**Kick-off: robot-shaped pan-tilt battery security camera**

Our customer is a gadget brand that supplies an electronics chain. It wants an indoor camera that people will leave in view: a small standing robot, a masked space traveller in white and black, that looks round the room. The chain reopens prices every year, so we plan for 50,000 a year at a factory cost of no more than US$26, packed, and we need room to go lower.

What it must do:
- Record 1080p video by day and in a dark room, over Wi-Fi and to a microSD card (15 x 11 x 1 mm) that the owner can change.
- Carry speech both ways, and wake when a person moves in front of it.
- Turn its view through 180 degrees at 20 degrees/s, and tilt it through 45 degrees at 10 degrees/s.
- Run at least 4 hours awake on its own battery, at an average of 3 W. It charges from 5 V through USB-C.

Limits:
- No more than 210 mm high, 170 mm wide and 130 mm deep, in any pose.
- Under 500 g.
- Dry indoor rooms only.
- It must stand on a 10 degree slope without tipping, whichever way it looks.
- Battery and electrics to IEC 62368-1.

People will handle it as they handle ornaments. It must survive:
- a hand that forces whatever moves against the end of its travel, 1 N m about either axis;
- a hand that leans on the top of the head, 100 N;
- being snatched up by one arm, 12 N.

The finish has to hold up at arm's length on a shop shelf, and stay the same from batch to batch. Choice of processes and suppliers is open. Please come back with a layout, the numbers behind it, and a plain list of what it doesn't do well.

---

**What the handling loads mean**

The motors' work is small. If the whole head moves, it will weigh about 130 g; even with its centre of mass 5 mm off the tilt axis it asks 1.3 N x 0.005 m = 0.0065 N m. A hand gives 1 N m, 150 times as much. So bearings and stops must carry the hand's loads, and the motors only turn the head. The 100 N on the crown has to pass through head, neck, torso and legs to the floor.

**Where the camera looks out**

A fixed figure with a camera turning behind a chest window would be simpler, but when it looked sideways the arms would stand in its view. The whole head moves.

The lens could hide behind the dark visor. A black dye that passes only infrared would spoil the daylight picture, so the lens looks through its own clear window in a surround that pierces the visor. The visor, in infrared-passing PC, hides eight 940 nm emitters, four each side of the lens. A foam ring 3 mm thick, squeezed into 2 mm, keeps their glare out of the lens.

The movement sensor can't ride in the head, because it would trigger itself when the head turns. It sits in the chest behind a 10 mm Fresnel dome. The microphone is behind the mask's slots and the loudspeaker is in the back, to limit echo.

**A head that carries its own tilt motor**

A tilt motor in the torso would need a rod through the neck, which already carries the wiring. I put the motor in the head and key its shaft to the neck, so that the motor rides with the head.

Both axes use the same 24BYJ48 geared stepper, 0.03 N m. A DC gearmotor would need a position sensor on each axis; the stepper finds a stop and counts. At 2048 steps a turn, 20 degrees/s is only 114 steps/s. Pan friction is about 1.4 N x 0.3 x 6.3 mm = 0.003 N m, a tenth of the torque. One motor type and no encoders serve the cost aim.

The head hangs on two bearings: an 8.8 mm trunnion on the neck, and a 6 mm acetal pivot opposite. Of the 100 N each takes about half. A 1 N m twist about the pan axis is worse: over the 10.8 mm between them it puts 93 N on each, some 5 MPa. The neck stands on an acetal washer, so no weight reaches the pan gearbox.

Stops sit 1.5 degrees beyond each end of travel. In pan, 1 N m at 9.2 mm radius is 109 N, which bends the stop block at 21 MPa. In tilt, the end of the head's neck slot meets the neck. If the front half of the neck tube took the whole 1 N m, it would see 1000 N mm / 38 mm³ = 26 MPa, against about 40 MPa yield for ABS.

**Getting wires through a turning neck**

A slip ring is needless for 180 degrees. Eight thin wires run up the hollow neck, which is open behind so that they go in with their plugs on; a cover then closes it. A bulkhead with a 2.3 mm hole grips the bundle. Below it the pan twists the wires along the neck's own axis; above it a slack loop serves the tilt.

**Two cells behind the shoulders**

Four hours at 3 W is 12 Wh. One 2000 mAh cell holds 7.4 Wh; two hold 14.8 Wh, or 4.9 hours. An 18650 is 66.5 mm long and the torso only 56 mm tall outside, so the cells stand upright in a backpack 77 mm tall.

That puts 90 g of cells 36 mm behind the neck and moves the centre of mass back by 90 x 36 / 430 = 8 mm, with the backpack's shells adding a little. The base, 89 mm across, is therefore centred 10 mm behind the neck. With the centre of mass about 89 mm up and some 42 mm inside the pad's edge, it tips near 25 degrees.

A flame-retardant PC-ABS shield parts the cells from the power board, and each cell's lead has its own fuse. In plain ABS the backpack and its cover would feed a fire that starts in a cell or on the board, so both are moulded in a V-0 PC-ABS like the shield's. It costs more than ABS, and its white has to be matched to the other white parts: every batch of either plastic is compared with one master colour chip. The backpack's roof stays low at the front, where the head's hoses swing over it.

**Limbs that carry load**

A solid arm of about 40 cm³ would weigh 42 g and sink as it cooled, so the limbs are 1.6 mm shells bonded round inner members. In each leg an H-section bar with the foot moulded on runs up to a torso screw. In each arm a short peg does the same. For 12 N at the fist's outer edge, 47 mm from the peg's cored section, the stress is 564 N mm / 33 mm³ = 17 MPa.

Arms and legs are drawn so that one set, turned half round, serves the other side. Only the forearms and thumbs need left and right versions, because both thumbs sit at the front.

**White and black without paint**

Paint varies and scratches, and costs a handling step. Each colour is its own moulding: a black torso under white chest and back plates, a polished black helmet over white head shells. This serves the cost aim too.

At 50,000 a year nearly everything structural is injection moulded ABS or PC-ABS, with a degree or so of draft. Hoses, fingers and thumbs are TPE, whose soft barbs snap behind flat seats. The button and the microphone's boot are compression-moulded silicone. The base pad, light seal and cell pads are die-cut foam.

**Building it and opening it again**

The neck is closed round its harness, then set in the carrier with the tilt motor and pivot. Camera, main board and lamp board follow from the front. The carrier goes into the face shell, the rear shell closes the head, and two snapped-in ears lock the helmet. The pan motor, on its plate, goes onto the neck's foot. Legs, head and arms are laid into the torso front, and the rear half clamps them with four screws. Back plate, backpack, cells, shield, power board and cover follow, then the base.

For service, three screws open the backpack to reach the power board, and four more free the board and shield from the cells. The helmet lifts off once the ear inserts are peeled off and the snaps released with tweezers; four screws then open the head.

**Check against the brief**

- Size: met. 190 high of the 210 allowed, and 150 wide of 170. Depth is 115 of 130 at worst, with the head tilted fully up and panned about 30 degrees: a hose then stands 59 ahead of the neck's axis, and the button 56 behind it.
- Mass: about 430 g estimated; to be weighed.
- Travel and speed: to be tested. The stops allow 180 and 45 degrees and the motors have torque to spare, but the harness's drag and the hoses' clearance at full downward tilt are unproven.
- Video, night view, Wi-Fi, speech, waking: provided for; to be tested. The aerial is inside the rear shell; the card slot is in the crease under the mask.
- 3 W average: to be tested. Each motor adds 1 W while it moves.
- 4 hours: 4.9 calculated; to be tested.
- Charging: to be tested. A USB-C socket in the backpack's side takes 5 V at 2 A.
- 10 degree slope: about 25 estimated; to be tested.
- 1 N m, 100 N and 12 N: to be tested. The sections worked out above see 26 MPa at most, of about 40, without the notch at the stop block's sharp root. That, the neck's twist where it is open behind, the carrier, the legs, the pan plate, the torso's ribs, screws and bonds must be worked out before release.
- Dry rooms: met. There are no shaft seals, so it must stay indoors.
- Finish: not shown yet. Sink marks, seams and the match of the whites have to be judged on mouldings from several batches.
- IEC 62368-1: to be tested. The backpack is flame-retardant; whether a flame can get out through its vents, or through the cable openings into the ABS torso, is still to be checked.
- US$26: not costed. Parts, tooling, assembly and packing have to be priced first. Unpainted parts, shared limbs, one motor type and no encoders serve it.

Weak spots I accept:
- Only 10 of the 45 degrees point down. There the hoses clear the body by an estimated 1 mm, still to be tested, so a high shelf suits it badly. The 1.5 degrees to the stop take about 0.6 mm of that: the tolerances must be added up, and the hoses raised if they can touch.
- There is no clutch: a hand that turns the head between its stops drives the gears backwards and loses the step count until the next homing. Whether the gears survive it is open; if they don't, each drive needs a clutch.
- The loudspeaker faces backwards, often at a wall.
- Forty moulded designs is a lot of tooling.

design.py (build123d, millimetres) builds the pieces and their assembly, and ends with product, the parts list, where each made piece names the folder of its shop programs. Its other words: bodies: what moves as one, the first standing still; joins: how the copies of a body hold; joints: a tree, each at 0 in the pose drawn; flexible: thin and springy; cables: drawn only; order: each copy with the way it comes from, and how far; show: about six seconds of the product at work; yearly: how many are made in a year; spec: the ratings, loads, sizes and flows of such a product; drives: what moves each axis; tools: tool points with their payload. Part 1 of 3:

FILE: design.py
"""Robot-shaped pan-tilt battery camera. The head pans on the neck and tilts about the ears; the body is rigid."""

import functools
import math
from bisect import bisect
from itertools import accumulate

from build123d import *


# ---- Moulding and fastening
WALL = 1.8
THIN_WALL = 1.6
DRAFT = 1
BOSS_DRAFT = 0.6
PLAY = 0.2  # a side, between mouldings that move or drop in
RUN = 0.3  # on the diameter of a plain bearing
GRIP = 0.3  # by which a rubber piece is larger than its hole
GLUE = 0.1
REGISTER = 0.1  # on the diameter of a seat that centres a part
BARB = 0.8  # by which a soft barb overlaps its flat seat
SCREW = 2  # thread-forming
PILOT, PILOT_DEPTH = 1.6, 8
CLEAR = 2.3
BOSS = 4.4
WELL = 4.6  # takes a screw head and a PH0 driver
WELL_WALL = 1.1
WELL_FLOOR = 1.8
BASE_SCREW = 2.9
BASE_PILOT = 2.3
BASE_CLEAR = 3.2
PIN = 2  # locating pins between bonded halves
PIN_LENGTH = 3
PIN_POST, PIN_SHOULDER = 3.9, 2.8
RIB = 1.1

# ---- Head, from its centre, where both axes cross
HEIGHT = 190
HEAD_R = 39
HEAD_WALL = 2
HELMET_R = 41.5
HEAD_Z = HEIGHT - HELMET_R
PAN = 90
TILT_DOWN, TILT_UP = 10, 35
OVERRUN = 1.5  # degrees from the end of a range to its stop
LIP, LIP_HEIGHT = 0.9, 1.5
HEAD_SCREWS = [(x, z) for x in (-17, 17) for z in (-26, 26)]
HEAD_SCREW_Y = -5
NECK_SLOT = 8
CARD_SLOT, CARD_FUNNEL, NAIL_DISH = (12, 1.8), 0.7, 5  # for a microSD card, 15 x 11 x 1, in the crease under the mask
CARD_END, CARD_HEIGHT = -32.8, 0.9  # z of the latched card's end; its middle above the board
HELMET_PLAY = 0.15
HELMET_HEM = -10.5  # level behind the ears
HELMET_EDGE = [(-10.6, HELMET_HEM), (-11.4, 8), (-42, 42.5)]  # y, z
HELMET_CORNER, HELMET_BEAD = 4, 1.2
VISOR_SIDE = -15
VISOR_LOW, VISOR_LOW_ANGLE = -1.2, 4
VISOR_HIGH, VISOR_HIGH_ANGLE = 7.3, 42.5
VISOR_WALL, VISOR_BORDER, VISOR_SINK = 1.5, 1.3, 0.3
LEDGE, LEDGE_R = 1.2, 36
MASK_R, MASK_Y, MASK_Z = 17, -25.5, -16.5
MOUTH = [(9.1, -14.6, -12.8, 3.2), (5.7, -18.9, -17.7, 3)]  # half length, z at the ends, z in the middle, width
MOUTH_CORNER = 1
BOOT_WALL = 1.2
BOOT_OUTLINE = [(0, -9.8), (8, -10.6), (11.2, -12.6), (11, -16), (7, -17.2), (4, -21.6)]
MIC_Y, MIC_PORT = -35.6, 1.3
EAR_D, EAR_BACK, EAR_FACE, EAR_PARTING = 21, 40.4, 45.8, 43.1
EAR_FLOOR = (42.6, 44.2)
INSERT_D, INSERT_RAYS = 16.4, 12
FIN = [(-1.6, 9), (4.6, 8.5), (1, 21.3), (-1.6, 21.3)]  # y, z
FIN_THICK = 2.7
SNAP_WIDE, SNAP_IN, SNAP_OUT, SNAP_BARB, SNAP_CATCH, SNAP_TIP = 3.1, 2.2, 3.4, 0.55, 36.7, 35
SNAP_HOLE, SNAP_PASS = (3.4, 7.1), 8.2
EAR_KEY, EAR_KEY_TIP = (6.3, 8.8), 36.4  # z above and below the snaps; the keys pin the helmet to the shells

# ---- Hoses: a flat U whose ends both point down and out at 45 degrees
HOSE_D = 8
HOSE_AHEAD, HOSE_BELOW = 16.5, 31.5  # where it leaves the cheek, degrees
HOSE_ROLL = 35.5
HOSE_LEAD = 3.5
HOSE_BENDS = [(8, 45), (17, 135)]  # radius, angle
HOSE_GROOVES = [(0, 42), (1, 33), (1, 70)]  # bend, angle along it
HOSE_GROOVE = 0.45
CUFF_D, CUFF_GROOVE, CUFF_AT = 8.6, 1.6, 125  # the thicker end at the mask, behind a wide groove at that angle of the last bend
HOSE_SHOULDER, HOSE_PEG, HOSE_CATCH, BARB_LONG = 1.8, 6, -3.6, 2.2
MASK_PEG, MASK_FLOOR = 4, 1.7
HOSE_SOCKET = 10  # floor of the mask's socket, from the mask's centre
COLLAR_D, COLLAR_RISE = 10.8, 0.7
FLANGE = [(0, 36), (8.9, 36), (8.5, 38.2), (7.8, 40.1), (7, 40.3), (6.3, 42.1), (0, 42.3)]  # radius, distance from the head's centre

# ---- Camera
LENS_Z = 10.5
BEZEL_D, BEZEL_RISE, BEZEL_MOUTH = 17, 0.8, 15
SLEEVE_D, SLEEVE_BORE, SLEEVE_BACK = 16.4, 14.3, -26.5
APERTURE, WINDOW_D, WINDOW_THICK, WINDOW_Y = 10.4, 12, 0.7, -35.4
LENS_TIP, FOCUS_ROOM = -34.2, 0.3
LENS_THREAD, LENS_RING, LENS_RING_LONG, LENS_TRACK = 12, 14, 4, 22  # stock M12 x 0.5 board lens; the track runs from its tip to the image
HOLDER, HOLDER_HEIGHT, HOLDER_TUBE, HOLDER_PITCH = 17, 5, 14, 20
FILTER_COIL = (-10.5, 0, 5, 6)  # x, z from the lens, and size
SEAL_D, SEAL_BORE, SEAL_THICK = 20.6, 14.2, 3
BOARD_THICK = 1
SENSOR_BOARD, SENSOR_CHIP, IMAGE_HEIGHT = (25, 24), (9.3, 7.4, 0.8), 0.4
SENSOR_FRONT = LENS_TIP + LENS_TRACK + IMAGE_HEIGHT
SENSOR_Y = SENSOR_FRONT + BOARD_THICK  # rear face
SENSOR_SCREWS = [(side * 10.3, LENS_Z + side * 9.5) for side in (-1, 1)]
FLEX_SOCKET, FLEX_Z = (5, 14, 2), 6.4  # on the back of the sensor board
HOLDER_SCREWS = [(0, LENS_Z + z) for z in (-HOLDER_PITCH / 2, HOLDER_PITCH / 2)]
MAIN_Y, MAIN_THICK, MAIN_D, MAIN_Z = -17.2, 1.2, 50, 3  # rear face; the lens passes through it
MAIN_WINGS = (56, 26, 5, 6)  # width, height, z, corner
MAIN_TONGUE, MAIN_FOOT = 16.4, CARD_END + 1.05
STACK_SCREWS = [(x, -2.5) for x in (-15.3, 15.3)]
MAIN_SCREWS = [(-15.3, 19.5), (17.5, -10.5)]
MAIN_FRONT = MAIN_Y - MAIN_THICK
CARD_Y = MAIN_FRONT - CARD_HEIGHT
LED_Y, LED_D = -23.5, 21  # rear face
LED_WINGS = (43, 21, 4.5, 5)  # width, height, z, corner
LED_FRONT = LED_Y - BOARD_THICK
EMITTERS = [(x, z) for x in (13.5, 17.5) for z in (5.5, 10.5)]  # on each side of the lens, where the visor is open to them
LED_BORE, SPACER_D = 14.6, 19.6
CARRIER_SCREWS = [(0, 31), (-21.5, -15), (21.5, -15)]
WEB_FRONT, WEB_BACK, WEB_ARM = -8.5, -6.1, 6.6
WEB_PLATE = (-13.6, 13.6, -4, 23)  # x0, x1, z0, z1; below it the neck swings between the arms
MOTOR_CHEEK = [(WEB_FRONT, -12.5), (17.5, -12), (18, -7), (3, 20.5), (WEB_FRONT, 21)]  # y, z
PIVOT_CHEEK = [(WEB_BACK, -7), (3, -6.5), (6.5, -3), (6.5, 3), (3.5, 11.8), (WEB_BACK, 12.5)]
HUB_D, HUB_LEFT, HUB_RIGHT = 10.8, -7, 4
TRUNNION_D, TRUNNION_END, TRUNNION_PAD = 8.8, 7, 12.8  # it runs in the bore that centres the tilt motor
PIVOT_D, PIVOT_FACE, PIVOT_TIP, PIVOT_FLANGE, PIVOT_SCREW_Z, PIVOT_PAD = 6, -13.4, -3.4, 1.3, 8.5, -8.2
PIVOT_SHOULDER = 8.8  # it fills the room that the trunnion needs to go in
TILT_FACE, TILT_TURN = 8.8, 30  # the can lies so many degrees above straight back
AERIAL = (-30, -20, -12, 12)  # x0, x1, z0, z1

# ---- 24BYJ48 geared stepper
CAN_D, CAN_H, CAN_OFFSET = 24, 19, 8
LUG_PITCH, LUG_WIDE, LUG_THICK, LUG_HOLE = 31, 7, 0.8, 2.6
SHAFT_D, SHAFT_FLATS, SHAFT_LENGTH, SHAFT_FLAT_LENGTH = 5, 3, 10, 6
NOSE_D, NOSE_H = 9, 1.5
COWL_WIDE, COWL_OUT = 12, 16
MOTOR_TORQUE = 0.03

# ---- Loudspeaker and microphone
SPEAKER_D = 20  # outside diameter
SPEAKER_H = 4  # depth over all
SPEAKER_RIM = 1.6  # width of the gasket on the rim
SPEAKER_RIM_H = 0.5  # gasket thickness
SPEAKER_TRAY = 2  # basket depth, rim to floor
SPEAKER_FLOOR = 14.6  # diameter of the basket's floor
SPEAKER_CUP = 10  # magnet cup diameter
SPEAKER_VENT = 1.6  # vents in the floor
ELECTRET_MIC_D = 6  # diameter of the can
ELECTRET_MIC_H = 2.7  # height of the can, without terminals and cloth (0.2)
ELECTRET_MIC_FELT = 4.4  # diameter of the dust cloth
ELECTRET_MIC_PORT = 0.8  # sound hole under the cloth
ELECTRET_MIC_PITCH = 2.2  # between the terminals
ELECTRET_MIC_PAD = 1.3  # solder pad
ELECTRET_MIC_PAD_T = 0.2  # how far the solder stands out behind
ELECTRET_MIC_PIN_D = 0.4  # pin diameter (a capsule without pins: within the solder)
ELECTRET_MIC_PIN_L = 0.2  # how far the pins stand out behind (without pins: the solder's height)

# ---- Neck and pan bearing, from the floor
NECK_D, NECK_TOP = 15, 122
NECK_COLLAR_D, NECK_COLLAR_TOP = 20, 105.5
PAN_FACE = 78
PLATE_Z, PLATE_THICK, FORK_LOW = 83, 2.5, 78.6
PLATE_OUTLINE = (19, -14, 14.5)  # half width, front, back
PLATE_RIBS = {-1: (16, -12, -8.5, 89), 1: (10.5, 12.5, 9.5, 87.3)}  # x, y of the notch's floor, y of the rib's edge, its top
JOURNAL_D, JOURNAL_END, JOURNAL_BOSS = 9.8, 80, 13.2
WASHER = (10.2, 15, 1)
NECK_SHOULDER = PLATE_Z + PLATE_THICK + WASHER[2]
NECK_FLANGE = (19, 97.9, 99.3)  # diameter, z0, z1; it has end play under the torso's roof
NECK_FLOOR, NECK_THROAT = 90, 8.6  # from its floor to the flange the neck is a thick half tube, open behind, that turns round the harness
STOP_LUG, STOP_R, STOP_TOP = 8, 11.4, 89.8  # the lug's width and reach
STOP_BLOCK = (4.6, 7.2, 11.2)  # length, inner and outer side
CRUSH_RIB, CRUSH_PITCH, CRUSH, LEAD_IN = 0.8, 2.2, 0.1, 0.4  # in the shafts' sockets
BLADE_HALF, BLADE_SEAT = 5, 5.6
NECK_TEETH, TOOTH_LONG, TOOTH_DEEP = (102.4, 112.6), 3.6, 2
NECK_SCREWS = [(-1.5, 139.5), (-1.5, 131.5)]
NECK_EXIT, BLADE_POCKET = (118.5, 128), 4
EXIT_DEEP = 3.2
RELIEF_Z, RELIEF_D = 116, 2.3  # a bulkhead grips the harness, which is taped there and takes the pan as twist below it

# ---- Torso. Rows of the armour's skin: z, half width, front, back
TORSO = [(47.6, 4, 3.5, 3.5), (48, 10, 11, 11), (49.2, 17.5, 20, 19), (51.5, 22.8, 24.8, 23), (56, 26.4, 27.3, 24.8), (62, 27.6, 28, 25), (70, 26.8, 28, 25), (78, 26.2, 27.8, 25),
         (88, 26.5, 27.6, 25), (95, 26.5, 27, 24.6), (99, 25.6, 24.8, 22.8), (101.3, 23.6, 21, 19.8), (102.6, 20, 15.8, 15.6), (103.4, 13.5, 9.5, 9.5), (103.7, 6, 3.5, 3.5)]
TORSO_FULLNESS = {-1: 2.7, 1: 3.4}
CORE_INSET = THIN_WALL + 0.25  # the black body under the armour
FLANK = [(31, 83.6), (24.2, 82.2), (20, 80.2), (16, 77.6), (13.9, 73.6), (15.3, 70.5), (19.5, 69.7), (22, 67.2), (22.3, 63.4), (20, 59.8), (15.5, 57.3), (12, 55.2), (9.4, 52), (8, 48.6), (7.4, 44)]  # x, z
ARCH_WIDE, ARCH_TOP, ARCH_R = 29, 100.6, 10
BAR_WIDE, BAR_LOW, BAR_HIGH, BAR_BACK, BAR_CORNER = 15.6, 99.6, 101.6, -17, 1.8
PIR_Z, PIR_D, PIR_RIM, PIR_RIM_Y, PIR_APEX = 88.4, 10, 14, -29.2, -32
PIR_FLANGE, PIR_SEAT = 11.6, (-27.1, -26.3)
PIR_TAB = (-3.6, PIR_Z + 3.6)  # way for the tab of the sensor's can
PIR_BOARD, PIR_BOARD_Y = (26, 15), -16.5  # rear face
CHEST_SCREWS = [(-9.8, PIR_Z), (9.8, PIR_Z), (0, 62)]
CHEST_BOSS_Y, CHEST_PILOT_Y = -19, -25.2
ARM_EYE, HIP = (16.6, 90.8), (17.2, 60)  # each torso screw clamps the eye of an arm's peg or a leg's bone
TORSO_SCREWS = [(side * x, z) for x, z in (ARM_EYE, HIP) for side in (-1, 1)]
EYE_THICK, EYE_SEAT = 4.4, 5.6
TORSO_SCREW_Y = EYE_THICK / 2
BACK_SCREWS = [(0, 55), (0, 82)]
BACK_PAD_Y, BACK_BOSS_Y = 23.2, 15
PACK_PINS, PACK_PIN, PACK_PIN_Y = [(x, 66) for x in (-15.5, 15.5)], 3, 19.6  # they take the backpack's weight and twist off its screws
BACK_WINDOWS = [(13.6, 59.4, 77.6), (10, 86.5, 95)]  # width, z0, z1: the motor's cowl, the cables

# ---- Arms. Rows: along the arm, inner edge, outer edge, half thickness
SHOULDER, ARM_ANGLE = (29, 102), 30
ARM = [(0, -1.3, 0.1, 0.7), (0.4, -2.5, 1.3, 1.9), (1.8, -3.7, 3, 3.3), (4.5, -4.4, 4.7, 4.6), (12, -5.8, 7.6, 6.6), (20, -7.6, 10, 8.4), (30, -9.7, 13, 10.6), (40, -12.4, 15.6, 13), (50, -16, 17, 15.3),
       (60, -19.2, 16.3, 16.6), (67, -20.8, 14.1, 16.4), (72, -21.1, 11.3, 15.2), (76, -19.7, 7.8, 12.9), (79, -16.6, 3.8, 9.6), (81, -12.2, -0.8, 5.4), (81.7, -8, -5, 1.5)]
ELBOW = [(31.4, -16), (30.2, -5.3), (38.2, -3.6), (37.2, 6.3), (29.6, 7.7), (28.8, 19)]  # along, across
ELBOW_GAP = 2.3
ELBOW_SLEEVE, SLEEVE_WALL = (24.5, 45), 1.3
FOREARM_PINS = [(53, 0), (70, -2)]
PEG_Z, PEG_D, PEG_SHOULDER, PEG_END, PEG_PIN_X = ARM_EYE[1], 8.5, 24.9, 32.6, 35.8
PEG_KEY, PEG_TAIL, PEG_TONGUE = (21.4, 25.4, 13), 8.2, 3  # the key's x0, x1 and height
PEG_CORE = (28, 3)  # x, diameter
FINGER_D, FINGER_PITCH, FINGER_SET_BACK = 7.2, 6.4, 1.6
FINGER = [(68.6, 40), (71.2, 32.8), (68.8, 27)]  # x, z
KNUCKLE, KNUCKLE_SEAT, KNUCKLE_PLUG = (72.8, 34.5), 66.4, (5.6, 3)  # an oblong plug and its flat seat in the forearm
THUMB, THUMB_Y, THUMB_D = [(49.8, 37.6), (48.9, 30.4)], -14, (5.6, 7.6)
THUMB_PLUG_AT, THUMB_SEAT, THUMB_PLUG = (49.8, 37), 7, (5, 3)

# ---- Legs. Rows: z, inner edge, outer edge, half thickness
LEG = [(13, 22.4, 24.8, 1.2), (13.6, 20, 27.2, 3.6), (16, 17, 31.8, 7.2), (19, 14.4, 37, 10.4), (23.5, 11.6, 41.8, 14), (31.5, 9.1, 43.5, 16.6), (38, 8.8, 42.8, 16.6), (46, 10.4, 40.2, 14.6),
       (52, 13.4, 37.4, 11.8), (58, 18.6, 33.3, 7.4), (61.4, 23, 29.8, 3.5), (62.4, 25.6, 27.8, 1.1)]
HIP_CUT = [(26.1, 66), (26.1, 61.5), (25, 56.4), (21.9, 52.3), (17, 50.6), (11, 49.6), (5, 49.2)]  # x, z
BONE = [HIP, (25, 45), (28.5, 27), (31, 21.5)]
BONE_WIDE, BONE_DEEP, BONE_FLANGE = 11.4, 11, 1.8  # an H section, stiff fore and aft
FOOT = [(30.4, 8.9), (37.4, 8.9), (36.5, 21.5), (33, 21.5), (25.4, 16.2)]  # x, z
FOOT_DEEP, FOOT_X = 11, 33.9
FOOT_POCKET = (3.6, 1.3, 3.55, 6)  # size, distance from the screw, depth

# ---- Base
BASE_D, BASE_Y, BASE_TOP, BASE_WALL = 89, 10, 9.5, 2
PAD_D, PAD_THICK = 88, 1
BASE_SEAT, BASE_WELL, BASE_HUB, BASE_RIBS = 6, 6.4, 30, 6
BASE_SCREWS = [(side * FOOT_X, 0) for side in (-1, 1)]
PAD_HOLES, PAD_HOLE = [(x, y - BASE_Y) for x, y in BASE_SCREWS], 7

# ---- Backpack
PACK_WIDE, PACK_LOW, PACK_HIGH, PACK_R = 62, 29.4, 106.4, 13
PACK_FRONT, PACK_SPLIT, PACK_BACK = 25.1, 48.5, 55.5
TRAY_DRAFT, COVER_DRAFT, PACK_EDGE = 1.2, 1.5, 3.2
PACK_LEDGE, PACK_RISE = 101, (34, 46)  # the roof stays low where the hoses swing over it, and rises between these y
PACK_Z = (PACK_LOW + PACK_HIGH) / 2
PACK_WALL, PACK_LIP = 1.8, 0.6
PACK_FLOOR = PACK_FRONT + PACK_WALL
PACK_TAB, PACK_VENT = 12, 1.2
CELL_D, CELL_LENGTH, CELL_X, CELL_Y, CELL_Z = 18.6, 66.5, 12.5, 36.3, 65.3  # 18650 with welded tabs, in its sleeve
CELL_STRIP, CELL_TURN = (30, 4, 2), 40  # length, width and height of its protection board, which lies so many degrees ahead of straight out
CRADLES, SADDLES = [45, 90], [45, 72]
SHIELD_Y, SHIELD_THICK = 45.9, 1.2  # the wall between cells and power board
COVER_SCREWS = [(-25.5, 82), (25.5, 82), (0, 35.4)]
POWER_BOARD, POWER_Y, POWER_Z = (57.6, 35), 48.7, 58.5
POWER_SCREWS = [(x, z) for x in (-25.5, 25.5) for z in (POWER_Z - 9, POWER_Z + 9)]
USB_OPENING = (9.6, 3.6)  # USB Type-C receptacle, 8.94 x 3.26
USB_MOUTH, USB_TAB = PACK_WIDE / 2 - 0.1, (29.8, 11.4)  # the mouth is flush with the wall, so that any plug seats; the board's tab under it
LOUVRES, LOUVRE = [(side * x, z) for side in (-1, 1) for x in (10, 13, 16, 19) for z in (41, 72)], (7, 1.3)
BUTTON_AT, BUTTON_D, BUTTON_FOOT, SWITCH_HEIGHT = (-14, 52), 6, 12.6, 1.5
SPEAKER_Z, SPEAKER_SEAT, GRILLE_HOLE, GRILLE_PITCH = 91, 1, 2.2, 3.4
SPEAKER_Y = PACK_BACK - PACK_WALL - SPEAKER_SEAT
CELL_PAD, CELL_PAD_AT, CELL_PAD_SEAT = (10, 17, 10), (16.4, 93), 0.6

# ---- Sockets on the boards, as x, z
MAIN_SOCKETS = {"harness": (-23.6, 1.4), "tilt": (12.4, 17.8), "leds": (-6.4, 22.8), "filter": (-17.4, 13), "microphone": (-17.4, 5), "sensor": (22.8, FLEX_Z), "aerial": (-24, 11.4)}
POWER_SOCKETS = {"cell 1": (17.8, 72.1), "speaker": (9.5, 72.6), "harness": (0.5, 72.6), "pir": (-9, 72.6), "cell 2": (-17.8, 72.1), "pan": (9, 44.4)}
PIR_SOCKET = (-4.2, 93)
LED_PADS = (0, -3.6)
SOCKET_HEIGHT, SOCKET_MOUTH, WIRE = 2.9, 2.6, 0.7  # JST SH, for 28 AWG of 19 strands
CELL_WIRE, COAX, FLAT_CABLE = 1.1, 1.13, 0.15  # 24 AWG; the aerial's lead; the image sensor's, 11.5 wide

HOSE_WAY = Vector(1, 0, -1).normalized()
HOSE_ACROSS = Vector(0, -1, 0) * math.cos(math.radians(HOSE_ROLL)) + Vector(-1, 0, -1).normalized() * math.sin(math.radians(HOSE_ROLL))
CHEEK = Vector(1, 0, 0).rotate(Axis.Y, HOSE_BELOW).rotate(Axis.Z, -HOSE_AHEAD) * HEAD_R
HOSE_PLANE = Plane(CHEEK, x_dir=HOSE_WAY, z_dir=HOSE_WAY.cross(HOSE_ACROSS))
FLANGE_PLANE = Plane(CHEEK, x_dir=(CHEEK - HOSE_WAY * CHEEK.dot(HOSE_WAY)).normalized(), z_dir=HOSE_WAY)
HOSE_SPAN = HOSE_BENDS[0][0] + HOSE_BENDS[1][0] + (HOSE_BENDS[1][0] - HOSE_BENDS[0][0]) * math.cos(math.radians(HOSE_BENDS[0][1]))
MASK_CENTRE = Vector(0, MASK_Y, MASK_Z)
HOSE_END = (MASK_CENTRE - CHEEK).dot(HOSE_WAY) + HOSE_SOCKET
SOCKET = CHEEK + HOSE_ACROSS * HOSE_SPAN + HOSE_WAY * HOSE_END
UPRIGHT = Plane((0, 0, 0), x_dir=(0, 0, 1), z_dir=(0, 1, 0))
ARM_PLANE = Plane((SHOULDER[0], 0, SHOULDER[1]), x_dir=Vector(0, 0, -1).rotate(Axis.Y, -ARM_ANGLE), z_dir=(0, -1, 0))
KNUCKLE_PLANE = Plane((KNUCKLE[0], 0, KNUCKLE[1]), x_dir=(0, 1, 0), z_dir=(-1, 0, 0))
TILT_PLANE = Plane((TILT_FACE, 0, 0), x_dir=Vector(0, 0, -1).rotate(Axis.X, TILT_TURN), z_dir=(-1, 0, 0))
PAN_PLANE = Plane((0, 0, PAN_FACE), x_dir=(-1, 0, 0), z_dir=(0, 0, 1))
LUGS = [(x, -CAN_OFFSET) for x in (-LUG_PITCH / 2, LUG_PITCH / 2)]
TILT_LUGS = [TILT_PLANE.from_local_coords(lug) for lug in LUGS]
PAN_LUGS = [PAN_PLANE.from_local_coords(lug) for lug in LUGS]
TILT_COWL = TILT_PLANE.from_local_coords((0, -CAN_OFFSET - COWL_OUT, -CAN_H / 2))
FRONT, BACK = -1, 1


# ---------------------------------------------------------------- Plain bodies

def tan(degrees):
    return math.tan(math.radians(degrees))


def handed(v, side):
    return Vector(side * v.X, v.Y, v.Z)


def ball(r, centre=(0, 0, 0)):
    return Solid.make_sphere(r, Plane(centre, x_dir=(0, 0, 1), z_dir=(0, 1, 0)))


def block(x0, x1, y0, y1, z0, z1):
    return Solid.make_box(abs(x1 - x0), abs(y1 - y0), abs(z1 - z0), Plane((min(x0, x1), min(y0, y1), min(z0, z1))))


def rod(start, way, length, d, d_end=None):
    plane = Plane(start, z_dir=way)
    return Solid.make_cone(d / 2, d_end / 2, length, plane) if d_end and d_end != d else Solid.make_cylinder(d / 2, length, plane)


def post(at, tip, root, d, draft=BOSS_DRAFT):
    """A boss, pin or hole along y at (x, z), d across at its tip and wider toward its root."""
    return rod((at[0], tip, at[1]), (0, root - tip, 0), abs(root - tip), d, d + 2 * abs(root - tip) * tan(draft))


def pilot(at, mouth, floor):
    """The drafted hole in which a screw forms its thread."""
    return post(at, floor, mouth, PILOT + 0.06 - 2 * abs(mouth - floor) * tan(BOSS_DRAFT))


def rib(x0, x1, z0, z1, tip, root, draft=BOSS_DRAFT):
    """A rib or window along y, of that size at its tip and larger toward its root."""
    (x0, x1), more = sorted((x0, x1)), abs(root - tip) * tan(draft)
    return Solid.make_loft([Wire.make_polygon([(x0 - m, y, z0 - m), (x1 + m, y, z0 - m), (x1 + m, y, z1 + m), (x0 - m, y, z1 + m)]) for y, m in ((tip, 0), (root, more))], ruled=True)


def across(outline, x0, x1):
    """An outline of (y, z), drawn out along x."""
    return Solid.extrude(Face(Wire.make_polygon([(x0, y, z) for y, z in outline])), (x1 - x0, 0, 0))


def oblong(plane, size, levels):
    """A peg or hole with round ends, its length along the plane's x. levels: (height, by how much a side it is larger there)."""
    with BuildPart() as peg:
        for height, more in levels:
            with BuildSketch(plane.offset(height)):
                SlotOverall(size[0] + 2 * more, size[1] + 2 * more)
        loft(ruled=True)
    return peg.part


def turned(profile, origin=(0, 0, 0), way=(0, 0, 1)):
    """A profile of (radius, height), turned about an axis."""
    plane = Plane(origin, z_dir=way)
    return Solid.revolve(Face(Wire.make_polygon([plane.from_local_coords((r, 0, h)) for r, h in profile])), 360, Axis(origin, way))


def beside(points, distance):
    """The line through the points, moved to its left."""
    ways = [(Vector(b) - Vector(a)).normalized() for a, b in zip(points, points[1:])]
    out = []
    for point, a, b in zip(points, [ways[0], *ways], [*ways, ways[-1]]):
        way = (a + b) / (1 + a.dot(b))
        out.append((point[0] - way.Y * distance, point[1] + way.X * distance))
    return out


def trimmer(curve, corners, side, first=0.0):
    """What lies between a curve of (x, z) and the corners on its left, through one half of the robot, with draft."""
    wires = []
    for y in (-side, 32 * side):
        points = [Vector(x, y, z) for x, z in beside(curve, first - y * side * tan(1.5))]
        rest = [points[-1], *(Vector(x, y, z) for x, z in corners), points[0]]
        wires.append(Wire([Edge.make_spline(points, parameters=list(range(len(points)))), *(Edge.make_line(a, b) for a, b in zip(rest, rest[1:]))]))
    return Solid.make_loft(wires, ruled=True)


def well(at, floor, mouth, inset=0.0):
    """The tube that sinks a screw's head; with inset, the room in it."""
    return post(at, floor + WELL_FLOOR * inset / WELL_WALL, mouth, WELL + 2 * (WELL_WALL - inset))


# ---------------------------------------------------------------- Sculpted bodies

def even(rows, count):
    """Rows at even steps, on curves that pass through the given ones and never overshoot them."""
    steps = [math.hypot(b[0] - a[0], max(abs(v - u) for u, v in zip(a[1:], b[1:]))) for a, b in zip(rows, rows[1:])]
    rates = [[(v - u) / h for u, v in zip(a, b)] for a, b, h in zip(rows, rows[1:], steps)]
    slopes = [rates[0], *([2 * p * q / (p + q) if p * q > 0 else 0 for p, q in zip(a, b)] for a, b in zip(rates, rates[1:])), rates[-1]]
    out = []
    for i in range(count):
        s, k = i * sum(steps) / (count - 1), 0
        while k < len(steps) - 1 and s > steps[k]:
            s, k = s - steps[k], k + 1
        t, h = s / steps[k], steps[k]
        out.append([(1 + 2 * t) * (1 - t) ** 2 * a + t * (1 - t) ** 2 * h * p + t * t * (3 - 2 * t) * b + t * t * (t - 1) * h * q for a, b, p, q in zip(rows[k], rows[k + 1], slopes[k], slopes[k + 1])])
    return out


def inward(rows, wall):
    """The rows of the surface that lies one wall further in."""
    out = []
    for k, row in enumerate(rows):
        a, b = rows[max(k - 1, 0)], rows[min(k + 1, len(rows) - 1)]
        leans = [math.atan2(way * (b[i] - a[i]), b[0] - a[0]) for i, way in ((1, -1), (2, 1), (3, 1))]
        shift = wall * math.sin((leans[0] + leans[1] + 2 * leans[2]) / 4)
        less = [(wall - shift * math.sin(lean)) / math.cos(lean) for lean in leans]
        out.append((row[0] + shift, row[1] + less[0], row[2] - less[1], row[3] - less[2]))
    return out


def arch(x, y0, y1, high, power, slant, past):
    """Half a section across X, from y1 over high to y0. power 2 is an ellipse, more is fuller; it leans in by the draft."""
    y, half, lean = (y0 + y1) / 2, (y1 - y0) / 2, abs(high) * tan(DRAFT)
    turns = [k * math.pi / 400 for k in range(401)]
    rise = [math.sin(t) ** (2 / power) if 0 < k < 400 else 0 for k, t in enumerate(turns)]
    fine = [Vector(x + slant * abs(high) * r, y + (half - lean * r) * math.copysign(abs(math.cos(t)) ** (2 / power), math.cos(t)), high * r) for t, r in zip(turns, rise)]
    run = [0, *accumulate((b - a).length for a, b in zip(fine, fine[1:]))]
    spots = [(bisect(run, s := run[-1] * k / 12) - 1, s) for k in range(1, 12)]
    points = [fine[0], *(fine[i] + (fine[i + 1] - fine[i]) * ((s - run[i]) / (run[i + 1] - run[i])) for i, s in spots), fine[-1]]
    ways = [Vector(way * slant * abs(high), -lean, way * high).normalized() * (run[-1] / 12) for way in (1, -1)]
    if past:
        return Edge.make_spline([points[0] - ways[0] / 2, *points, points[-1] + ways[1] / 2], ways, parameters=[-0.5, *range(13), 12.5], scale=False)
    return Edge.make_spline(points, ways, parameters=list(range(13)), scale=False)


def skin(rows, inset, side, at, power=2.0, past=False, slant=0.0, count=28):
    """A smooth solid along X through rows (x, y0, y1, half thickness). side 1 or -1 gives the half on that side of XY;
    past runs it a little beyond that plane, as the room in a half shell must; slant drafts flat ends."""
    rows = inward(even(rows, count), inset)
    middle, reach, wires = (rows[0][0] + rows[-1][0]) / 2, (rows[-1][0] - rows[0][0]) / 2, []
    for x, y0, y1, high in rows:
        edges = [arch(x, y0, y1, way * high, power, tan(slant) * (middle - x) / reach, past) for way in ((side,) if side else (1, -1))]
        wires.append(at * Wire(edges if len(edges) > 1 else [edges[0], Edge.make_line(edges[0] @ 0, edges[0] @ 1)]))
    return Solid.make_loft(wires)


@functools.cache
def torso_skin(side, inset, past=False):
    return skin([(z, -w, w, front if side == FRONT else back) for z, w, front, back in TORSO], inset, side, UPRIGHT, TORSO_FULLNESS[side], past, 0.8, 36)


@functools.cache
def arm_skin(side, inset, past=False, span=None):
    rows = [row for row in ARM if not span or span[0] <= row[0] <= span[1]]
    return skin(rows, inset, -side, ARM_PLANE, past=past, count=12 if span else 40)


@functools.cache
def leg_skin(side, inset, past=False):
    return skin(LEG, inset, side, UPRIGHT, 2.1, past)


# ---------------------------------------------------------------- Head

def mask(r):
    """The breathing mask: a dome on a drafted skirt."""
    plane = Plane(MASK_CENTRE, x_dir=(0, 0, 1), z_dir=(0, -1, 0))
    lean, skirt = math.radians(3), 15
    tip, bend, rim, root, heel = (plane.from_local_coords((a, 0, b)) for a, b in ((0, r), (r * math.sin(1), r * math.cos(1)), (r * math.cos(lean), r * math.sin(lean)), (r + skirt * lean, -skirt), (0, -skirt)))
    outline = Wire([Edge.make_three_point_arc(tip, bend, rim), Edge.make_line(rim, root), Edge.make_line(root, heel), Edge.make_line(heel, tip)])
    return Solid.revolve(Face(outline), 360, Axis(MASK_CENTRE, (0, 1, 0)))


def visor_zone(inset):
    side, far = VISOR_SIDE - inset, -60
    low = lambda y: VISOR_LOW + inset + (y - VISOR_SIDE) * tan(VISOR_LOW_ANGLE)
    high = lambda y: VISOR_HIGH - inset / math.cos(math.radians(VISOR_HIGH_ANGLE)) - (y - VISOR_SIDE) * tan(VISOR_HIGH_ANGLE)
    return across([(side, low(side)), (far, low(far)), (far, high(far)), (side, high(side))], -70, 70)


def mouth_slots(inset=0.0):
    with BuildPart() as slots:
        with BuildSketch(Plane.XZ.offset(-MASK_Y + 6)):
            for half, ends, middle, wide in MOUTH:
                r = (half ** 2 + (middle - ends) ** 2) / (2 * (middle - ends))
                angle = math.degrees(math.asin(half / r) - inset / r)
                with BuildLine():
                    arcs = [CenterArc((0, middle - r), r + k * (wide / 2 - inset), 90 - angle, 2 * angle) for k in (-1, 1)]
                    for t in (0, 1):
                        Line(arcs[0] @ t, arcs[1] @ t)
                make_face()
            fillet(vertices(), MOUTH_CORNER - inset)
        extrude(amount=MASK_R)
    return slots.part


def neck_slot(side):
    """The room that the neck sweeps in one shell; its end is the stop, downward in the face and upward in the rear shell."""
    way = Vector(0, 0, -1).rotate(Axis.X, TILT_UP if side == BACK else -TILT_DOWN)
    plane, far = Plane(way * 15, x_dir=(side, 0, 0), z_dir=way), 45
    end = NECK_D / 2 + HEAD_R * math.radians(OVERRUN) - NECK_SLOT
    a, b, c, d, e = (plane.from_local_coords(p) for p in ((NECK_SLOT, -end), (0, -end - NECK_SLOT), (-NECK_SLOT, -end), (-NECK_SLOT - far * tan(1.2), far), (NECK_SLOT + far * tan(1.2), far)))
    return Solid.extrude(Face(Wire([Edge.make_three_point_arc(a, b, c), Edge.make_line(c, d), Edge.make_line(d, e), Edge.make_line(e, a)])), way * 40)


def card_slot():
    """A slot with a funnel, in line with the card socket, and a dish in which a nail pushes the card. Their ends flare as far as the hoses lean."""
    (wide, thick), flare = CARD_SLOT, tan(46)
    levels = ((MAIN_FOOT + 0.2, 0), (CARD_END + 0.2, 0.05), (CARD_END - 1, CARD_FUNNEL), (-HEAD_R, CARD_FUNNEL + 0.3))
    slot = Solid.make_loft([Wire.make_polygon([(i * (wide / 2 + (MAIN_FOOT - z) * flare), CARD_Y + k * (thick / 2 + more), z) for i, k in ((-1, -1), (1, -1), (1, 1), (-1, 1))]) for z, more in levels], ruled=True)
    deep = HEAD_R + CARD_END
    return slot + rod((0, CARD_Y - 0.6, CARD_END), (0, 0, -1), deep, NAIL_DISH, NAIL_DISH + 2 * deep * flare)


def card_pocket():
    """Room in the chin for the card socket and the board's tongue."""
    half = MAIN_TONGUE / 2 + PLAY
    return rib(-half, half, MAIN_FOOT - 0.1, -24, CARD_Y - 1.1, -12, DRAFT) & ball(HEAD_R - 1)


def ear_holes(side, high=SNAP_PASS):
    """For an ear's barbs, which pass through helmet and face shell and catch in the rear shell, and for its two keys."""
    spans = [(-high / 2, high / 2), *((k * (EAR_KEY[0] - 0.15), k * (EAR_KEY[1] + 0.15)) for k in (-1, 1))]
    return [block(side * 30, side * 50, -SNAP_HOLE[0] / 2, SNAP_HOLE[0] / 2, *span) for span in spans]


def hose_holes(side):
    """Through the cheek; and the mask's socket, with a hole through its floor."""
    way, socket = handed(HOSE_WAY, side), handed(SOCKET, side)
    bore, peg = (CUFF_D - GRIP) / 2, (MASK_PEG - GLUE) / 2
    return [rod(handed(CHEEK, side) + way * (HOSE_CATCH - 0.5), way, 70, HOSE_PEG - GLUE), turned([(0, -MASK_FLOOR - 0.5), (peg, -MASK_FLOOR - 0.5), (peg, -0.3), (peg + 0.3, 0), (bore, 0), (bore, 70), (0, 70)], socket, way)]


def hose_seats(side):
    """Pads inside cheek and mask, whose flat faces the hose's barbs catch behind. They run forward to the wall, drafted, so that the core draws."""
    way, reach, ahead, seats = handed(HOSE_WAY, side), 20, Vector(0, -1, 0), []
    for at, d, shell in ((handed(CHEEK, side) + way * HOSE_CATCH, HOSE_PEG + 2 * BARB + 1, ball(HEAD_R - 1)), (handed(SOCKET, side) - way * MASK_FLOOR, COLLAR_D - 0.4, mask(MASK_R - 0.8))):
        with BuildPart() as pad:
            with BuildSketch(Plane(at, x_dir=ahead - way * tan(DRAFT), z_dir=way + ahead * tan(DRAFT))):
                Circle(d / 2)
                Polygon((0, -d / 2), (reach, -d / 2 - reach * tan(DRAFT)), (reach, d / 2 + reach * tan(DRAFT)), (0, d / 2), align=None)
            extrude(amount=10)
        seats.append(pad.part & shell)
    return seats


def make_face_shell():
    room = HEAD_R - HEAD_WALL
    with BuildPart() as face:
        add([ball(HEAD_R), mask(MASK_R)])
        fillet([e for e in face.edges() if e.geom_type != GeomType.LINE and abs((e @ 0.3).length - HEAD_R) < 0.01 and e.center().Z < 0 and abs((e @ 0.3).X) > 1], 1.5)
        for side in (-1, 1):
            way = handed(HOSE_WAY, side)
            add(rod(handed(SOCKET, side) - way * 5, way, 20, COLLAR_D) & ball(MASK_R + COLLAR_RISE, MASK_CENTRE))
        add([ball(room), mask(MASK_R - HEAD_WALL)], mode=Mode.SUBTRACT)
        add(block(-50, 50, 0, 50, -50, 50), mode=Mode.SUBTRACT)
        add(post((0, 0), -LIP_HEIGHT - PLAY, 1, 2 * (room + LIP + GLUE), 0), mode=Mode.SUBTRACT)  # rebate for the rear shell's lip
        add((ball(room + 0.5) - ball(LEDGE_R)) & visor_zone(-1))
        add([visor_zone(0) - ball(HEAD_R - VISOR_WALL - GLUE), visor_zone(LEDGE)], mode=Mode.SUBTRACT)
        add(hose_seats(-1) + hose_seats(1))
        add([post(at, HEAD_SCREW_Y, -40, BOSS) & ball(room + 1) for at in HEAD_SCREWS])
        add([post(at, WEB_FRONT, -40, BOSS) & ball(room + 1) for at in CARRIER_SCREWS])
        add([pilot(at, HEAD_SCREW_Y, HEAD_SCREW_Y - 13) for at in HEAD_SCREWS] + [pilot(at, WEB_FRONT, WEB_FRONT - (9.5 if at[0] == 0 else 14)) for at in CARRIER_SCREWS], mode=Mode.SUBTRACT)
        add([mouth_slots(), neck_slot(FRONT), card_pocket(), card_slot(), *ear_holes(-1), *ear_holes(1), *hose_holes(-1), *hose_holes(1)], mode=Mode.SUBTRACT)
    return face.part


def make_rear_shell():
    room = HEAD_R - HEAD_WALL
    with BuildPart() as shell:
        add(ball(HEAD_R) - ball(room))
        add(block(-50, 50, 0, -50, -50, 50), mode=Mode.SUBTRACT)
        add(turned([(room, 0), (room + LIP, 0), (room + LIP, 0.3 - LIP_HEIGHT), (room + LIP - 0.3, -LIP_HEIGHT), (room, -LIP_HEIGHT)], way=(0, 1, 0)))
        add([well(at, HEAD_SCREW_Y, 40) & ball(room + 1) for at in HEAD_SCREWS])
        add([well(at, HEAD_SCREW_Y, 40, WELL_WALL) for at in HEAD_SCREWS] + [post(at, -10, 0, CLEAR, 0) for at in HEAD_SCREWS], mode=Mode.SUBTRACT)
        add([neck_slot(BACK), *ear_holes(-1, SNAP_HOLE[1]), *ear_holes(1, SNAP_HOLE[1])], mode=Mode.SUBTRACT)
    return shell.part


def helmet_body(r, hem):
    """A dome on a drafted skirt; a skirt that followed the ball would lock on its core"""
    lean = math.radians(DRAFT)
    top, bend, rim, foot, heel = ((a, 0, b) for a, b in ((0, r), (r * math.sin(1), r * math.cos(1)), (r * math.cos(lean), r * math.sin(lean)), (r - hem * lean, hem), (0, hem)))
    outline = Wire([Edge.make_three_point_arc(top, bend, rim), Edge.make_line(rim, foot), Edge.make_line(foot, heel), Edge.make_line(heel, top)])
    return Solid.revolve(Face(outline), 360, Axis.Z).rotate(Axis.Z, -90)


def helmet_opening(bead=0.0):
    """All that lies below and ahead of the helmet's rim; with bead, it reaches to where the rim's round is widest."""
    hem = HELMET_HEM + 1.1 * bead
    rim = [(70, hem), *((y + 0.6 * bead, max(z, hem)) for y, z in HELMET_EDGE), (-70, 44), (-70, -40), (70, -40)]
    outline = Wire.make_polygon(rim)
    corners = [min(outline.vertices(), key=lambda v: (Vector(v) - Vector(at)).length) for at in rim[1:3]]
    return Solid.extrude(Plane.YZ.offset(-70) * Face(outline.fillet_2d(HELMET_CORNER, corners)), (140, 0, 0))


def make_helmet():
    with BuildPart() as helmet:
        add(helmet_body(HELMET_R, HELMET_HEM - 1))
        add(helmet_opening(), mode=Mode.SUBTRACT)
        fillet(helmet.faces().sort_by(SortBy.AREA)[-1].edges().sort_by(Axis.Y)[0], HELMET_BEAD)  # it runs on all round the rim
        add(helmet_body(HEAD_R + HELMET_PLAY, HELMET_HEM - 2), mode=Mode.SUBTRACT)
        add([block(side * EAR_BACK, side * 50, -20, 20, -20, 20) for side in (-1, 1)], mode=Mode.SUBTRACT)  # seats for the ears
        add(ear_holes(-1) + ear_holes(1), mode=Mode.SUBTRACT)
    return helmet.part


def make_visor():
    with BuildPart() as visor:
        add(ball(HEAD_R) - ball(HEAD_R - VISOR_WALL))
        add(visor_zone(GLUE), mode=Mode.INTERSECT)
        add(visor_zone(VISOR_BORDER) - ball(HEAD_R - VISOR_SINK), mode=Mode.SUBTRACT)
        add(post((0, LENS_Z), -25, -45, SLEEVE_D + 1.5 * GLUE, 0), mode=Mode.SUBTRACT)
    return visor.part


def make_lens_surround():
    axis, seat, shoulder = dict(origin=(0, 0, LENS_Z), way=(0, 1, 0)), WINDOW_Y - WINDOW_THICK, LENS_TIP - FOCUS_ROOM
    with BuildPart() as surround:
        add(turned([(0, SLEEVE_BACK), (SLEEVE_D / 2 - 0.08, SLEEVE_BACK), (SLEEVE_D / 2 + 0.06, -41), (0, -41)], **axis))
        add(post((0, LENS_Z), -25, -45, BEZEL_D, 0) - ball(HEAD_R - VISOR_SINK + 0.05))
        add(ball(HEAD_R + BEZEL_RISE), mode=Mode.INTERSECT)
        add(turned([(0, -25), (SLEEVE_BORE / 2 + 0.06, -25), (SLEEVE_BORE / 2 - 0.03, shoulder + 0.5), (SLEEVE_BORE / 2 - 0.5, shoulder), (APERTURE / 2, shoulder), (APERTURE / 2, WINDOW_Y), (WINDOW_D / 2 + 0.05, WINDOW_Y),
                    (WINDOW_D / 2 + 0.05, seat), (BEZEL_MOUTH / 2, seat - 1.9), (BEZEL_MOUTH / 2 + 0.1, -42), (0, -42)], **axis), mode=Mode.SUBTRACT)
    return surround.part


def make_microphone_boot():
    inner, at = MASK_R - HEAD_WALL, (0, MOUTH[1][2])
    outline = [*BOOT_OUTLINE, *((-x, z) for x, z in BOOT_OUTLINE[:0:-1])]
    with BuildPart() as boot:
        add(Solid.extrude(Face(Wire.make_polygon([(x, MASK_Y - 5, z) for x, z in outline])), (0, -20, 0)))
        add(ball(inner, MASK_CENTRE), mode=Mode.INTERSECT)
        add(mouth_slots(-GRIP / 2) & ball(MASK_R - 0.2, MASK_CENTRE))  # the pads that fill the slots
        add(ball(inner - BOOT_WALL, MASK_CENTRE), mode=Mode.SUBTRACT)
        add(post(at, MIC_Y + 0.6, -HEAD_R - 2, ELECTRET_MIC_D + 2, 0) & ball(inner - 0.3, MASK_CENTRE))
        floor = MIC_Y - ELECTRET_MIC_H
        add([post(at, floor, MIC_Y, ELECTRET_MIC_D - GRIP, 0), post(at, floor - 0.4, -30, ELECTRET_MIC_FELT + 0.9, 0), post(at, -30, -45, MIC_PORT, 0)], mode=Mode.SUBTRACT)  # a lip closes behind the capsule
    return boot.part


def make_ear(fin=False):
    r, cup = EAR_D / 2, INSERT_D / 2 + GLUE
    with BuildPart() as ear:
        add(turned([(r - WALL, EAR_BACK), (r, EAR_BACK), (r, EAR_FACE - 0.8), (r - 0.7, EAR_FACE), (cup, EAR_FACE), (cup, EAR_FLOOR[1]), (0, EAR_FLOOR[1]), (0, EAR_FLOOR[0]), (r - WALL, EAR_FLOOR[0])], way=(1, 0, 0)))
        for side in (-1, 1):
            sections = [(EAR_FLOOR[0], 0.1, SNAP_IN - 0.15, SNAP_OUT - 0.1), (SNAP_CATCH, 0, SNAP_IN, SNAP_OUT)]
            barb = [(SNAP_CATCH, 0, SNAP_IN, SNAP_OUT + SNAP_BARB), (SNAP_CATCH - 0.4, 0, SNAP_IN, SNAP_OUT + SNAP_BARB), (SNAP_TIP, -0.3, SNAP_IN + 0.05, SNAP_OUT - 0.3)]
            key = [(EAR_FLOOR[0], 0.08, EAR_KEY[0] - 0.08, EAR_KEY[1] + 0.08), (EAR_KEY_TIP + 0.4, 0, *EAR_KEY), (EAR_KEY_TIP, -0.3, EAR_KEY[0] + 0.3, EAR_KEY[1] - 0.3)]
            for rows in (sections, barb, key):
                add(Solid.make_loft([Wire.make_polygon([(x, k * (SNAP_WIDE / 2 + more), side * z) for k, z in ((-1, z0), (1, z0), (1, z1), (-1, z1))]) for x, more, z0, z1 in rows], ruled=True))
            add(block(EAR_FLOOR[0] - 0.1, 50, -SNAP_WIDE / 2 - 0.3, SNAP_WIDE / 2 + 0.3, side * (SNAP_OUT - 0.1), side * (SNAP_OUT + 1.4)), mode=Mode.SUBTRACT)
        if fin:
            with BuildSketch(Plane.YZ.offset(EAR_PARTING)):
                Polygon(*FIN, align=None)
                fillet(vertices().group_by(Axis.Y)[-1], 0.9)
            extrude(amount=FIN_THICK, dir=(1, 0, 0))
    return ear.part


def make_fin_ear():
    return make_ear(fin=True)


def make_ear_insert():
    """It sticks on an adhesive ring; peeled off, it lets tweezers reach the ear's snaps."""
    r, back = INSERT_D / 2, EAR_FLOOR[1] + 0.05
    with BuildPart() as insert:
        add(turned([(0, back), (r - 0.3, back), (r, back + 0.3), (r, EAR_FACE - 0.2), (r - 1.2, EAR_FACE), (r - 1.6, EAR_FACE - 0.3), (1.8, EAR_FACE - 0.1), (1.3, EAR_FACE + 0.3), (0, EAR_FACE + 0.3)], way=(1, 0, 0)))
        with BuildSketch(Plane.YZ.offset(EAR_FACE - 0.4)):  # rays round the hub
            with PolarLocations(r / 2 + 0.3, INSERT_RAYS):
                SlotOverall(r / 2, 0.6)
        extrude(amount=0.4)
    return insert.part


def barbed(d, root, catch):
    """Profile of a soft peg along -h from root, whose barb catches at catch."""
    r = d / 2
    return [(0, catch - BARB_LONG), (r - 0.5, catch - BARB_LONG), (r + BARB, catch - 0.4), (r + BARB, catch), (r, catch), (r, root)]


def make_hose():
    """In the plane of its bends: X out of the cheek, Y toward the mask."""
    r, cuff = HOSE_D / 2, CUFF_D / 2
    with BuildPart() as hose:
        add(turned([*barbed(HOSE_PEG, HOSE_SHOULDER, HOSE_CATCH), (r, HOSE_SHOULDER), (r, HOSE_LEAD), (0, HOSE_LEAD)], way=(1, 0, 0)))
        at, way, starts = Vector(HOSE_LEAD, 0, 0), Vector(1, 0, 0), []
        for radius, angle in HOSE_BENDS:
            axis = Axis(at + way.rotate(Axis.Z, 90) * radius, (0, 0, 1))
            starts.append((Plane(at, x_dir=(0, 0, 1), z_dir=way), axis))
            add(Solid.revolve(Face(Wire.make_circle(r, starts[-1][0])), angle, axis))
            at, way = (at - axis.position).rotate(Axis.Z, angle) + axis.position, way.rotate(Axis.Z, angle)
        length = at.X - HOSE_END
        add(Solid.revolve(Face(Wire.make_circle(cuff, starts[-1][0])), angle - CUFF_AT, axis).rotate(axis, CUFF_AT))
        add(turned([*barbed(MASK_PEG, 0, -MASK_FLOOR), (cuff - 0.4, 0), (cuff, 0.4), (cuff, length), (0, length)], at + way * length, -way))
        for bend, angle, half in [(*groove, 0.15) for groove in HOSE_GROOVES] + [(1, CUFF_AT, CUFF_GROOVE / 2)]:
            plane, axis = starts[bend]
            add(turned([(r - HOSE_GROOVE, -half), (cuff + 0.4, -half - 0.7), (cuff + 0.4, half + 0.7), (r - HOSE_GROOVE, half)], plane.origin, plane.z_dir).rotate(axis, angle), mode=Mode.SUBTRACT)
    return hose.part


def cheek_ball(r):
    """The head's ball as the hose flange sees it."""
    return ball(r, FLANGE_PLANE.to_local_coords(Vector(0, 0, 0)))


def make_hose_flange():
    """Z along the hose. It leans to the hose's plane, so it is a moulding of its own"""
    centre = FLANGE_PLANE.to_local_coords(Vector(0, 0, 0))
    with BuildPart() as flange:
        add(turned(FLANGE, centre, -centre))
        add(cheek_ball(HEAD_R + 0.05), mode=Mode.SUBTRACT)
        add([rod((0, 0, HOSE_SHOULDER), (0, 0, 1), 10, HOSE_D + GLUE), rod((0, 0, -5), (0, 0, 1), 10, HOSE_PEG + GLUE)], mode=Mode.SUBTRACT)
    return flange.part


def cheek(outline, x0, x1):
    """A side wall of the carrier, from x0 to x1 at the web and thinner toward its edge."""
    far = max(y for y, z in outline) + 1
    return across(outline, x0, x1) & rib(x0 + 0.25 * math.copysign(1, x1 - x0), x1 - 0.25 * math.copysign(1, x1 - x0), -30, 30, far, WEB_FRONT, math.degrees(0.25 / (far - WEB_FRONT)))


def tilt_bore():
    """One core pin forms the trunnion's bearing and the seat of the motor's nose."""
    return rod((HUB_RIGHT, 0, 0), (1, 0, 0), 6, NOSE_D + REGISTER)

def make_carrier():
    """Both cheeks carry the head on the neck's hub; the motor only turns it."""
    left, right = HUB_LEFT - PLAY - (TRUNNION_END - HUB_RIGHT) - 0.1, HUB_RIGHT + PLAY
    x0, x1, z0, z1 = WEB_PLATE
    with BuildPart() as carrier:
        with BuildSketch(Plane.XZ.offset(-WEB_BACK)):
            with Locations(((x0 + x1) / 2, (z0 + z1) / 2)):
                RectangleRounded(x1 - x0, z1 - z0, 2)
            top, low_left, low_right = CARRIER_SCREWS
            for start, end in [((0, LENS_Z), top), ((x0 + 2, z0), low_left), ((x1 - 2, z0), low_right), ((right + WEB_ARM / 2, -10), low_right), *(((x / 2, z), (x, z)) for x, z in STACK_SCREWS + MAIN_SCREWS[:1])]:
                bone_slot(start, end, WEB_ARM)
            Polygon((right, z0 + 1), (right, -13), low_right, STACK_SCREWS[1], align=None)
            Polygon((left + 2, z0 + 1), STACK_SCREWS[0], low_left, (left + 2, -7.5), align=None)
            Polygon((x0 + 4, z1 - 0.5), (x1 - 4, z1 - 0.5), (2, top[1] + 1), (-2, top[1] + 1), align=None)
            with Locations(((HUB_LEFT - PLAY + right) / 2, z0 - 10)):
                Rectangle(right - HUB_LEFT + PLAY, 20, mode=Mode.SUBTRACT)
        extrude(amount=WEB_BACK - WEB_FRONT)
        add([post(at, MAIN_Y, WEB_FRONT, BOSS) for at in STACK_SCREWS + MAIN_SCREWS] + [post(at, SENSOR_Y, WEB_FRONT, BOSS) for at in SENSOR_SCREWS])
        add(cheek(MOTOR_CHEEK, right, right + 2.2))
        add(oblong(Plane((right + 1, -TRUNNION_PAD / 2, 0), x_dir=(0, 1, 0), z_dir=(1, 0, 0)), (2 * TRUNNION_PAD, TRUNNION_PAD), [(0, 0), (TILT_FACE - right - 1, 0)]) & block(0, 20, WEB_BACK - 1, 20, -20, 20))
        add(across(PIVOT_CHEEK, left, PIVOT_FACE) & rib(left - 0.2, PIVOT_FACE - 1, -30, 30, 8, WEB_BACK, 0.75))
        add(rib(left - 1, PIVOT_PAD, PIVOT_SCREW_Z - BOSS / 2, PIVOT_SCREW_Z + BOSS / 2, BOSS / 2, WEB_BACK))
        for lug in TILT_LUGS:  # pads for the motor's lugs, running back from the web
            add(rib(right + 1, TILT_FACE + 1, lug.Z - BOSS / 2, lug.Z + BOSS / 2, lug.Y + BOSS / 2, WEB_BACK if lug.Z > 0 else WEB_FRONT) & block(0, TILT_FACE, -20, 20, -30, 30))
        add([rod(lug, (-1, 0, 0), 6, PILOT) for lug in TILT_LUGS] + [tilt_bore(), rod((TILT_FACE - LEAD_IN, 0, 0), (1, 0, 0), LEAD_IN, NOSE_D + REGISTER, NOSE_D + REGISTER + 2 * LEAD_IN)], mode=Mode.SUBTRACT)
        add([rod((0, 0, 0), (-1, 0, 0), 15, PIVOT_SHOULDER + REGISTER), rod((0, 0, PIVOT_SCREW_Z), (-1, 0, 0), 15, PILOT)], mode=Mode.SUBTRACT)
        add([pilot(at, MAIN_Y, MAIN_Y + PILOT_DEPTH) for at in STACK_SCREWS + MAIN_SCREWS] + [post(at, WEB_BACK, SENSOR_Y, PILOT - 0.05) for at in SENSOR_SCREWS], mode=Mode.SUBTRACT)
        add([post(at, 0, -20, CLEAR, 0) for at in CARRIER_SCREWS], mode=Mode.SUBTRACT)
    return carrier.part


def pivot_core():
    face, shoulder = PIVOT_FACE - PIVOT_FLANGE, HUB_LEFT - PLAY
    return [(0, face - 1), (PIVOT_SHOULDER / 2 - 1.6, face - 1), (PIVOT_SHOULDER / 2 - 1.75, shoulder - 1.8), (1.5, shoulder - 1.6), (1.4, PIVOT_TIP - 1.4), (0, PIVOT_TIP - 1.4)]


def make_tilt_pivot():
    r, shoulder = PIVOT_SHOULDER / 2, HUB_LEFT - PLAY
    with BuildPart() as pivot:
        with BuildSketch(Plane.YZ.offset(PIVOT_FACE)):
            Circle(r + 1.5)
            SlotCenterPoint((0, PIVOT_SCREW_Z / 2), (0, PIVOT_SCREW_Z), 5.6)
        extrude(amount=-PIVOT_FLANGE)
        add(turned([(0, PIVOT_FACE), (r, PIVOT_FACE), (r - 0.06, shoulder - 0.4), (r - 0.4, shoulder), (PIVOT_D / 2, shoulder), (PIVOT_D / 2 - 0.03, PIVOT_TIP - 0.4), (PIVOT_D / 2 - 0.45, PIVOT_TIP), (0, PIVOT_TIP)], way=(1, 0, 0)))
        add([turned(pivot_core(), way=(1, 0, 0)), rod((0, 0, PIVOT_SCREW_Z), (-1, 0, 0), 20, CLEAR)], mode=Mode.SUBTRACT)
    return pivot.part


def make_led_spacer():
    """Its collar stands on the main board round the lens, and takes the squeeze of the light seal."""
    with BuildPart() as spacer:
        with BuildSketch(Plane.XZ.offset(-LED_Y)):
            with Locations((0, LENS_Z)):
                Circle(SPACER_D / 2)
            for at in STACK_SCREWS:
                bone_slot((0, LENS_Z), at, BOSS + 0.8)
        extrude(amount=-THIN_WALL)
        add([post(at, MAIN_FRONT, LED_Y + THIN_WALL, d) for at, d in [*((at, BOSS + 0.2) for at in STACK_SCREWS), ((0, LENS_Z), LED_BORE + 2 * RIB)]])
        add([post(at, -10, -30, CLEAR, 0) for at in STACK_SCREWS] + [post((0, LENS_Z), LED_Y, MAIN_FRONT, LED_BORE - 0.1)], mode=Mode.SUBTRACT)
    return spacer.part


def make_light_seal():
    with BuildPart() as seal:
        with BuildSketch():
            Circle(SEAL_D / 2)
            Circle(SEAL_BORE / 2, mode=Mode.SUBTRACT)
        extrude(amount=SEAL_THICK)
    return seal.part


# ---------------------------------------------------------------- Neck

def shaft_socket(plane, mouth):
    """Takes a motor's shaft, 5 with flats of 3. It clears the round part; two crush ribs on each flat take up the moulding's scatter."""
    flats, clear = SHAFT_LENGTH - SHAFT_FLAT_LENGTH + PLAY, SHAFT_D / 2 + PLAY
    with BuildPart() as socket:
        with BuildSketch(plane):
            Circle((SHAFT_D + GLUE) / 2)
            Rectangle(2 * SHAFT_D, SHAFT_FLATS + GLUE, mode=Mode.INTERSECT)
        extrude(amount=SHAFT_LENGTH + PLAY)
        add(turned([(0, 0), (clear + LEAD_IN, 0), (clear + LEAD_IN, mouth), (clear, mouth + LEAD_IN), (clear, flats), (SHAFT_FLATS / 2, flats + 2 * LEAD_IN), (0, flats + 2 * LEAD_IN)], plane.origin, plane.z_dir))
        ribs = [(x, k * (SHAFT_FLATS / 2 - CRUSH + CRUSH_RIB / 2), flats + 2 * LEAD_IN) for x in (-CRUSH_PITCH / 2, CRUSH_PITCH / 2) for k in (-1, 1)]
        add([turned([(0, 0), (0.1, 0), (CRUSH_RIB / 2, 0.8), (CRUSH_RIB / 2, 8), (0, 8)], plane.from_local_coords(at), plane.z_dir) for at in ribs], mode=Mode.SUBTRACT)
    return socket.part


def neck_sockets():
    """For the pan shaft, the tilt shaft and the tilt pivot."""
    tilt = Plane((TILT_FACE, 0, HEAD_Z), x_dir=(0, 0, 1), z_dir=(-1, 0, 0))
    return [shaft_socket(PAN_PLANE, JOURNAL_END - PAN_FACE), shaft_socket(tilt, TILT_FACE - TRUNNION_END), rod((PIVOT_TIP + 0.4, 0, HEAD_Z), (-1, 0, 0), 40, PIVOT_D + RUN)]


def tooth_notches():
    """The post's teeth lie in these, so that the two halves twist as one tube."""
    return [rib(-40, 40, z - TOOTH_LONG / 2 - GLUE, z + TOOTH_LONG / 2 + GLUE, TOOTH_DEEP + PLAY, -1, DRAFT) for z in NECK_TEETH]


def harness_exit():
    return rib(-40, -3, *NECK_EXIT, EXIT_DEEP, -1, DRAFT)
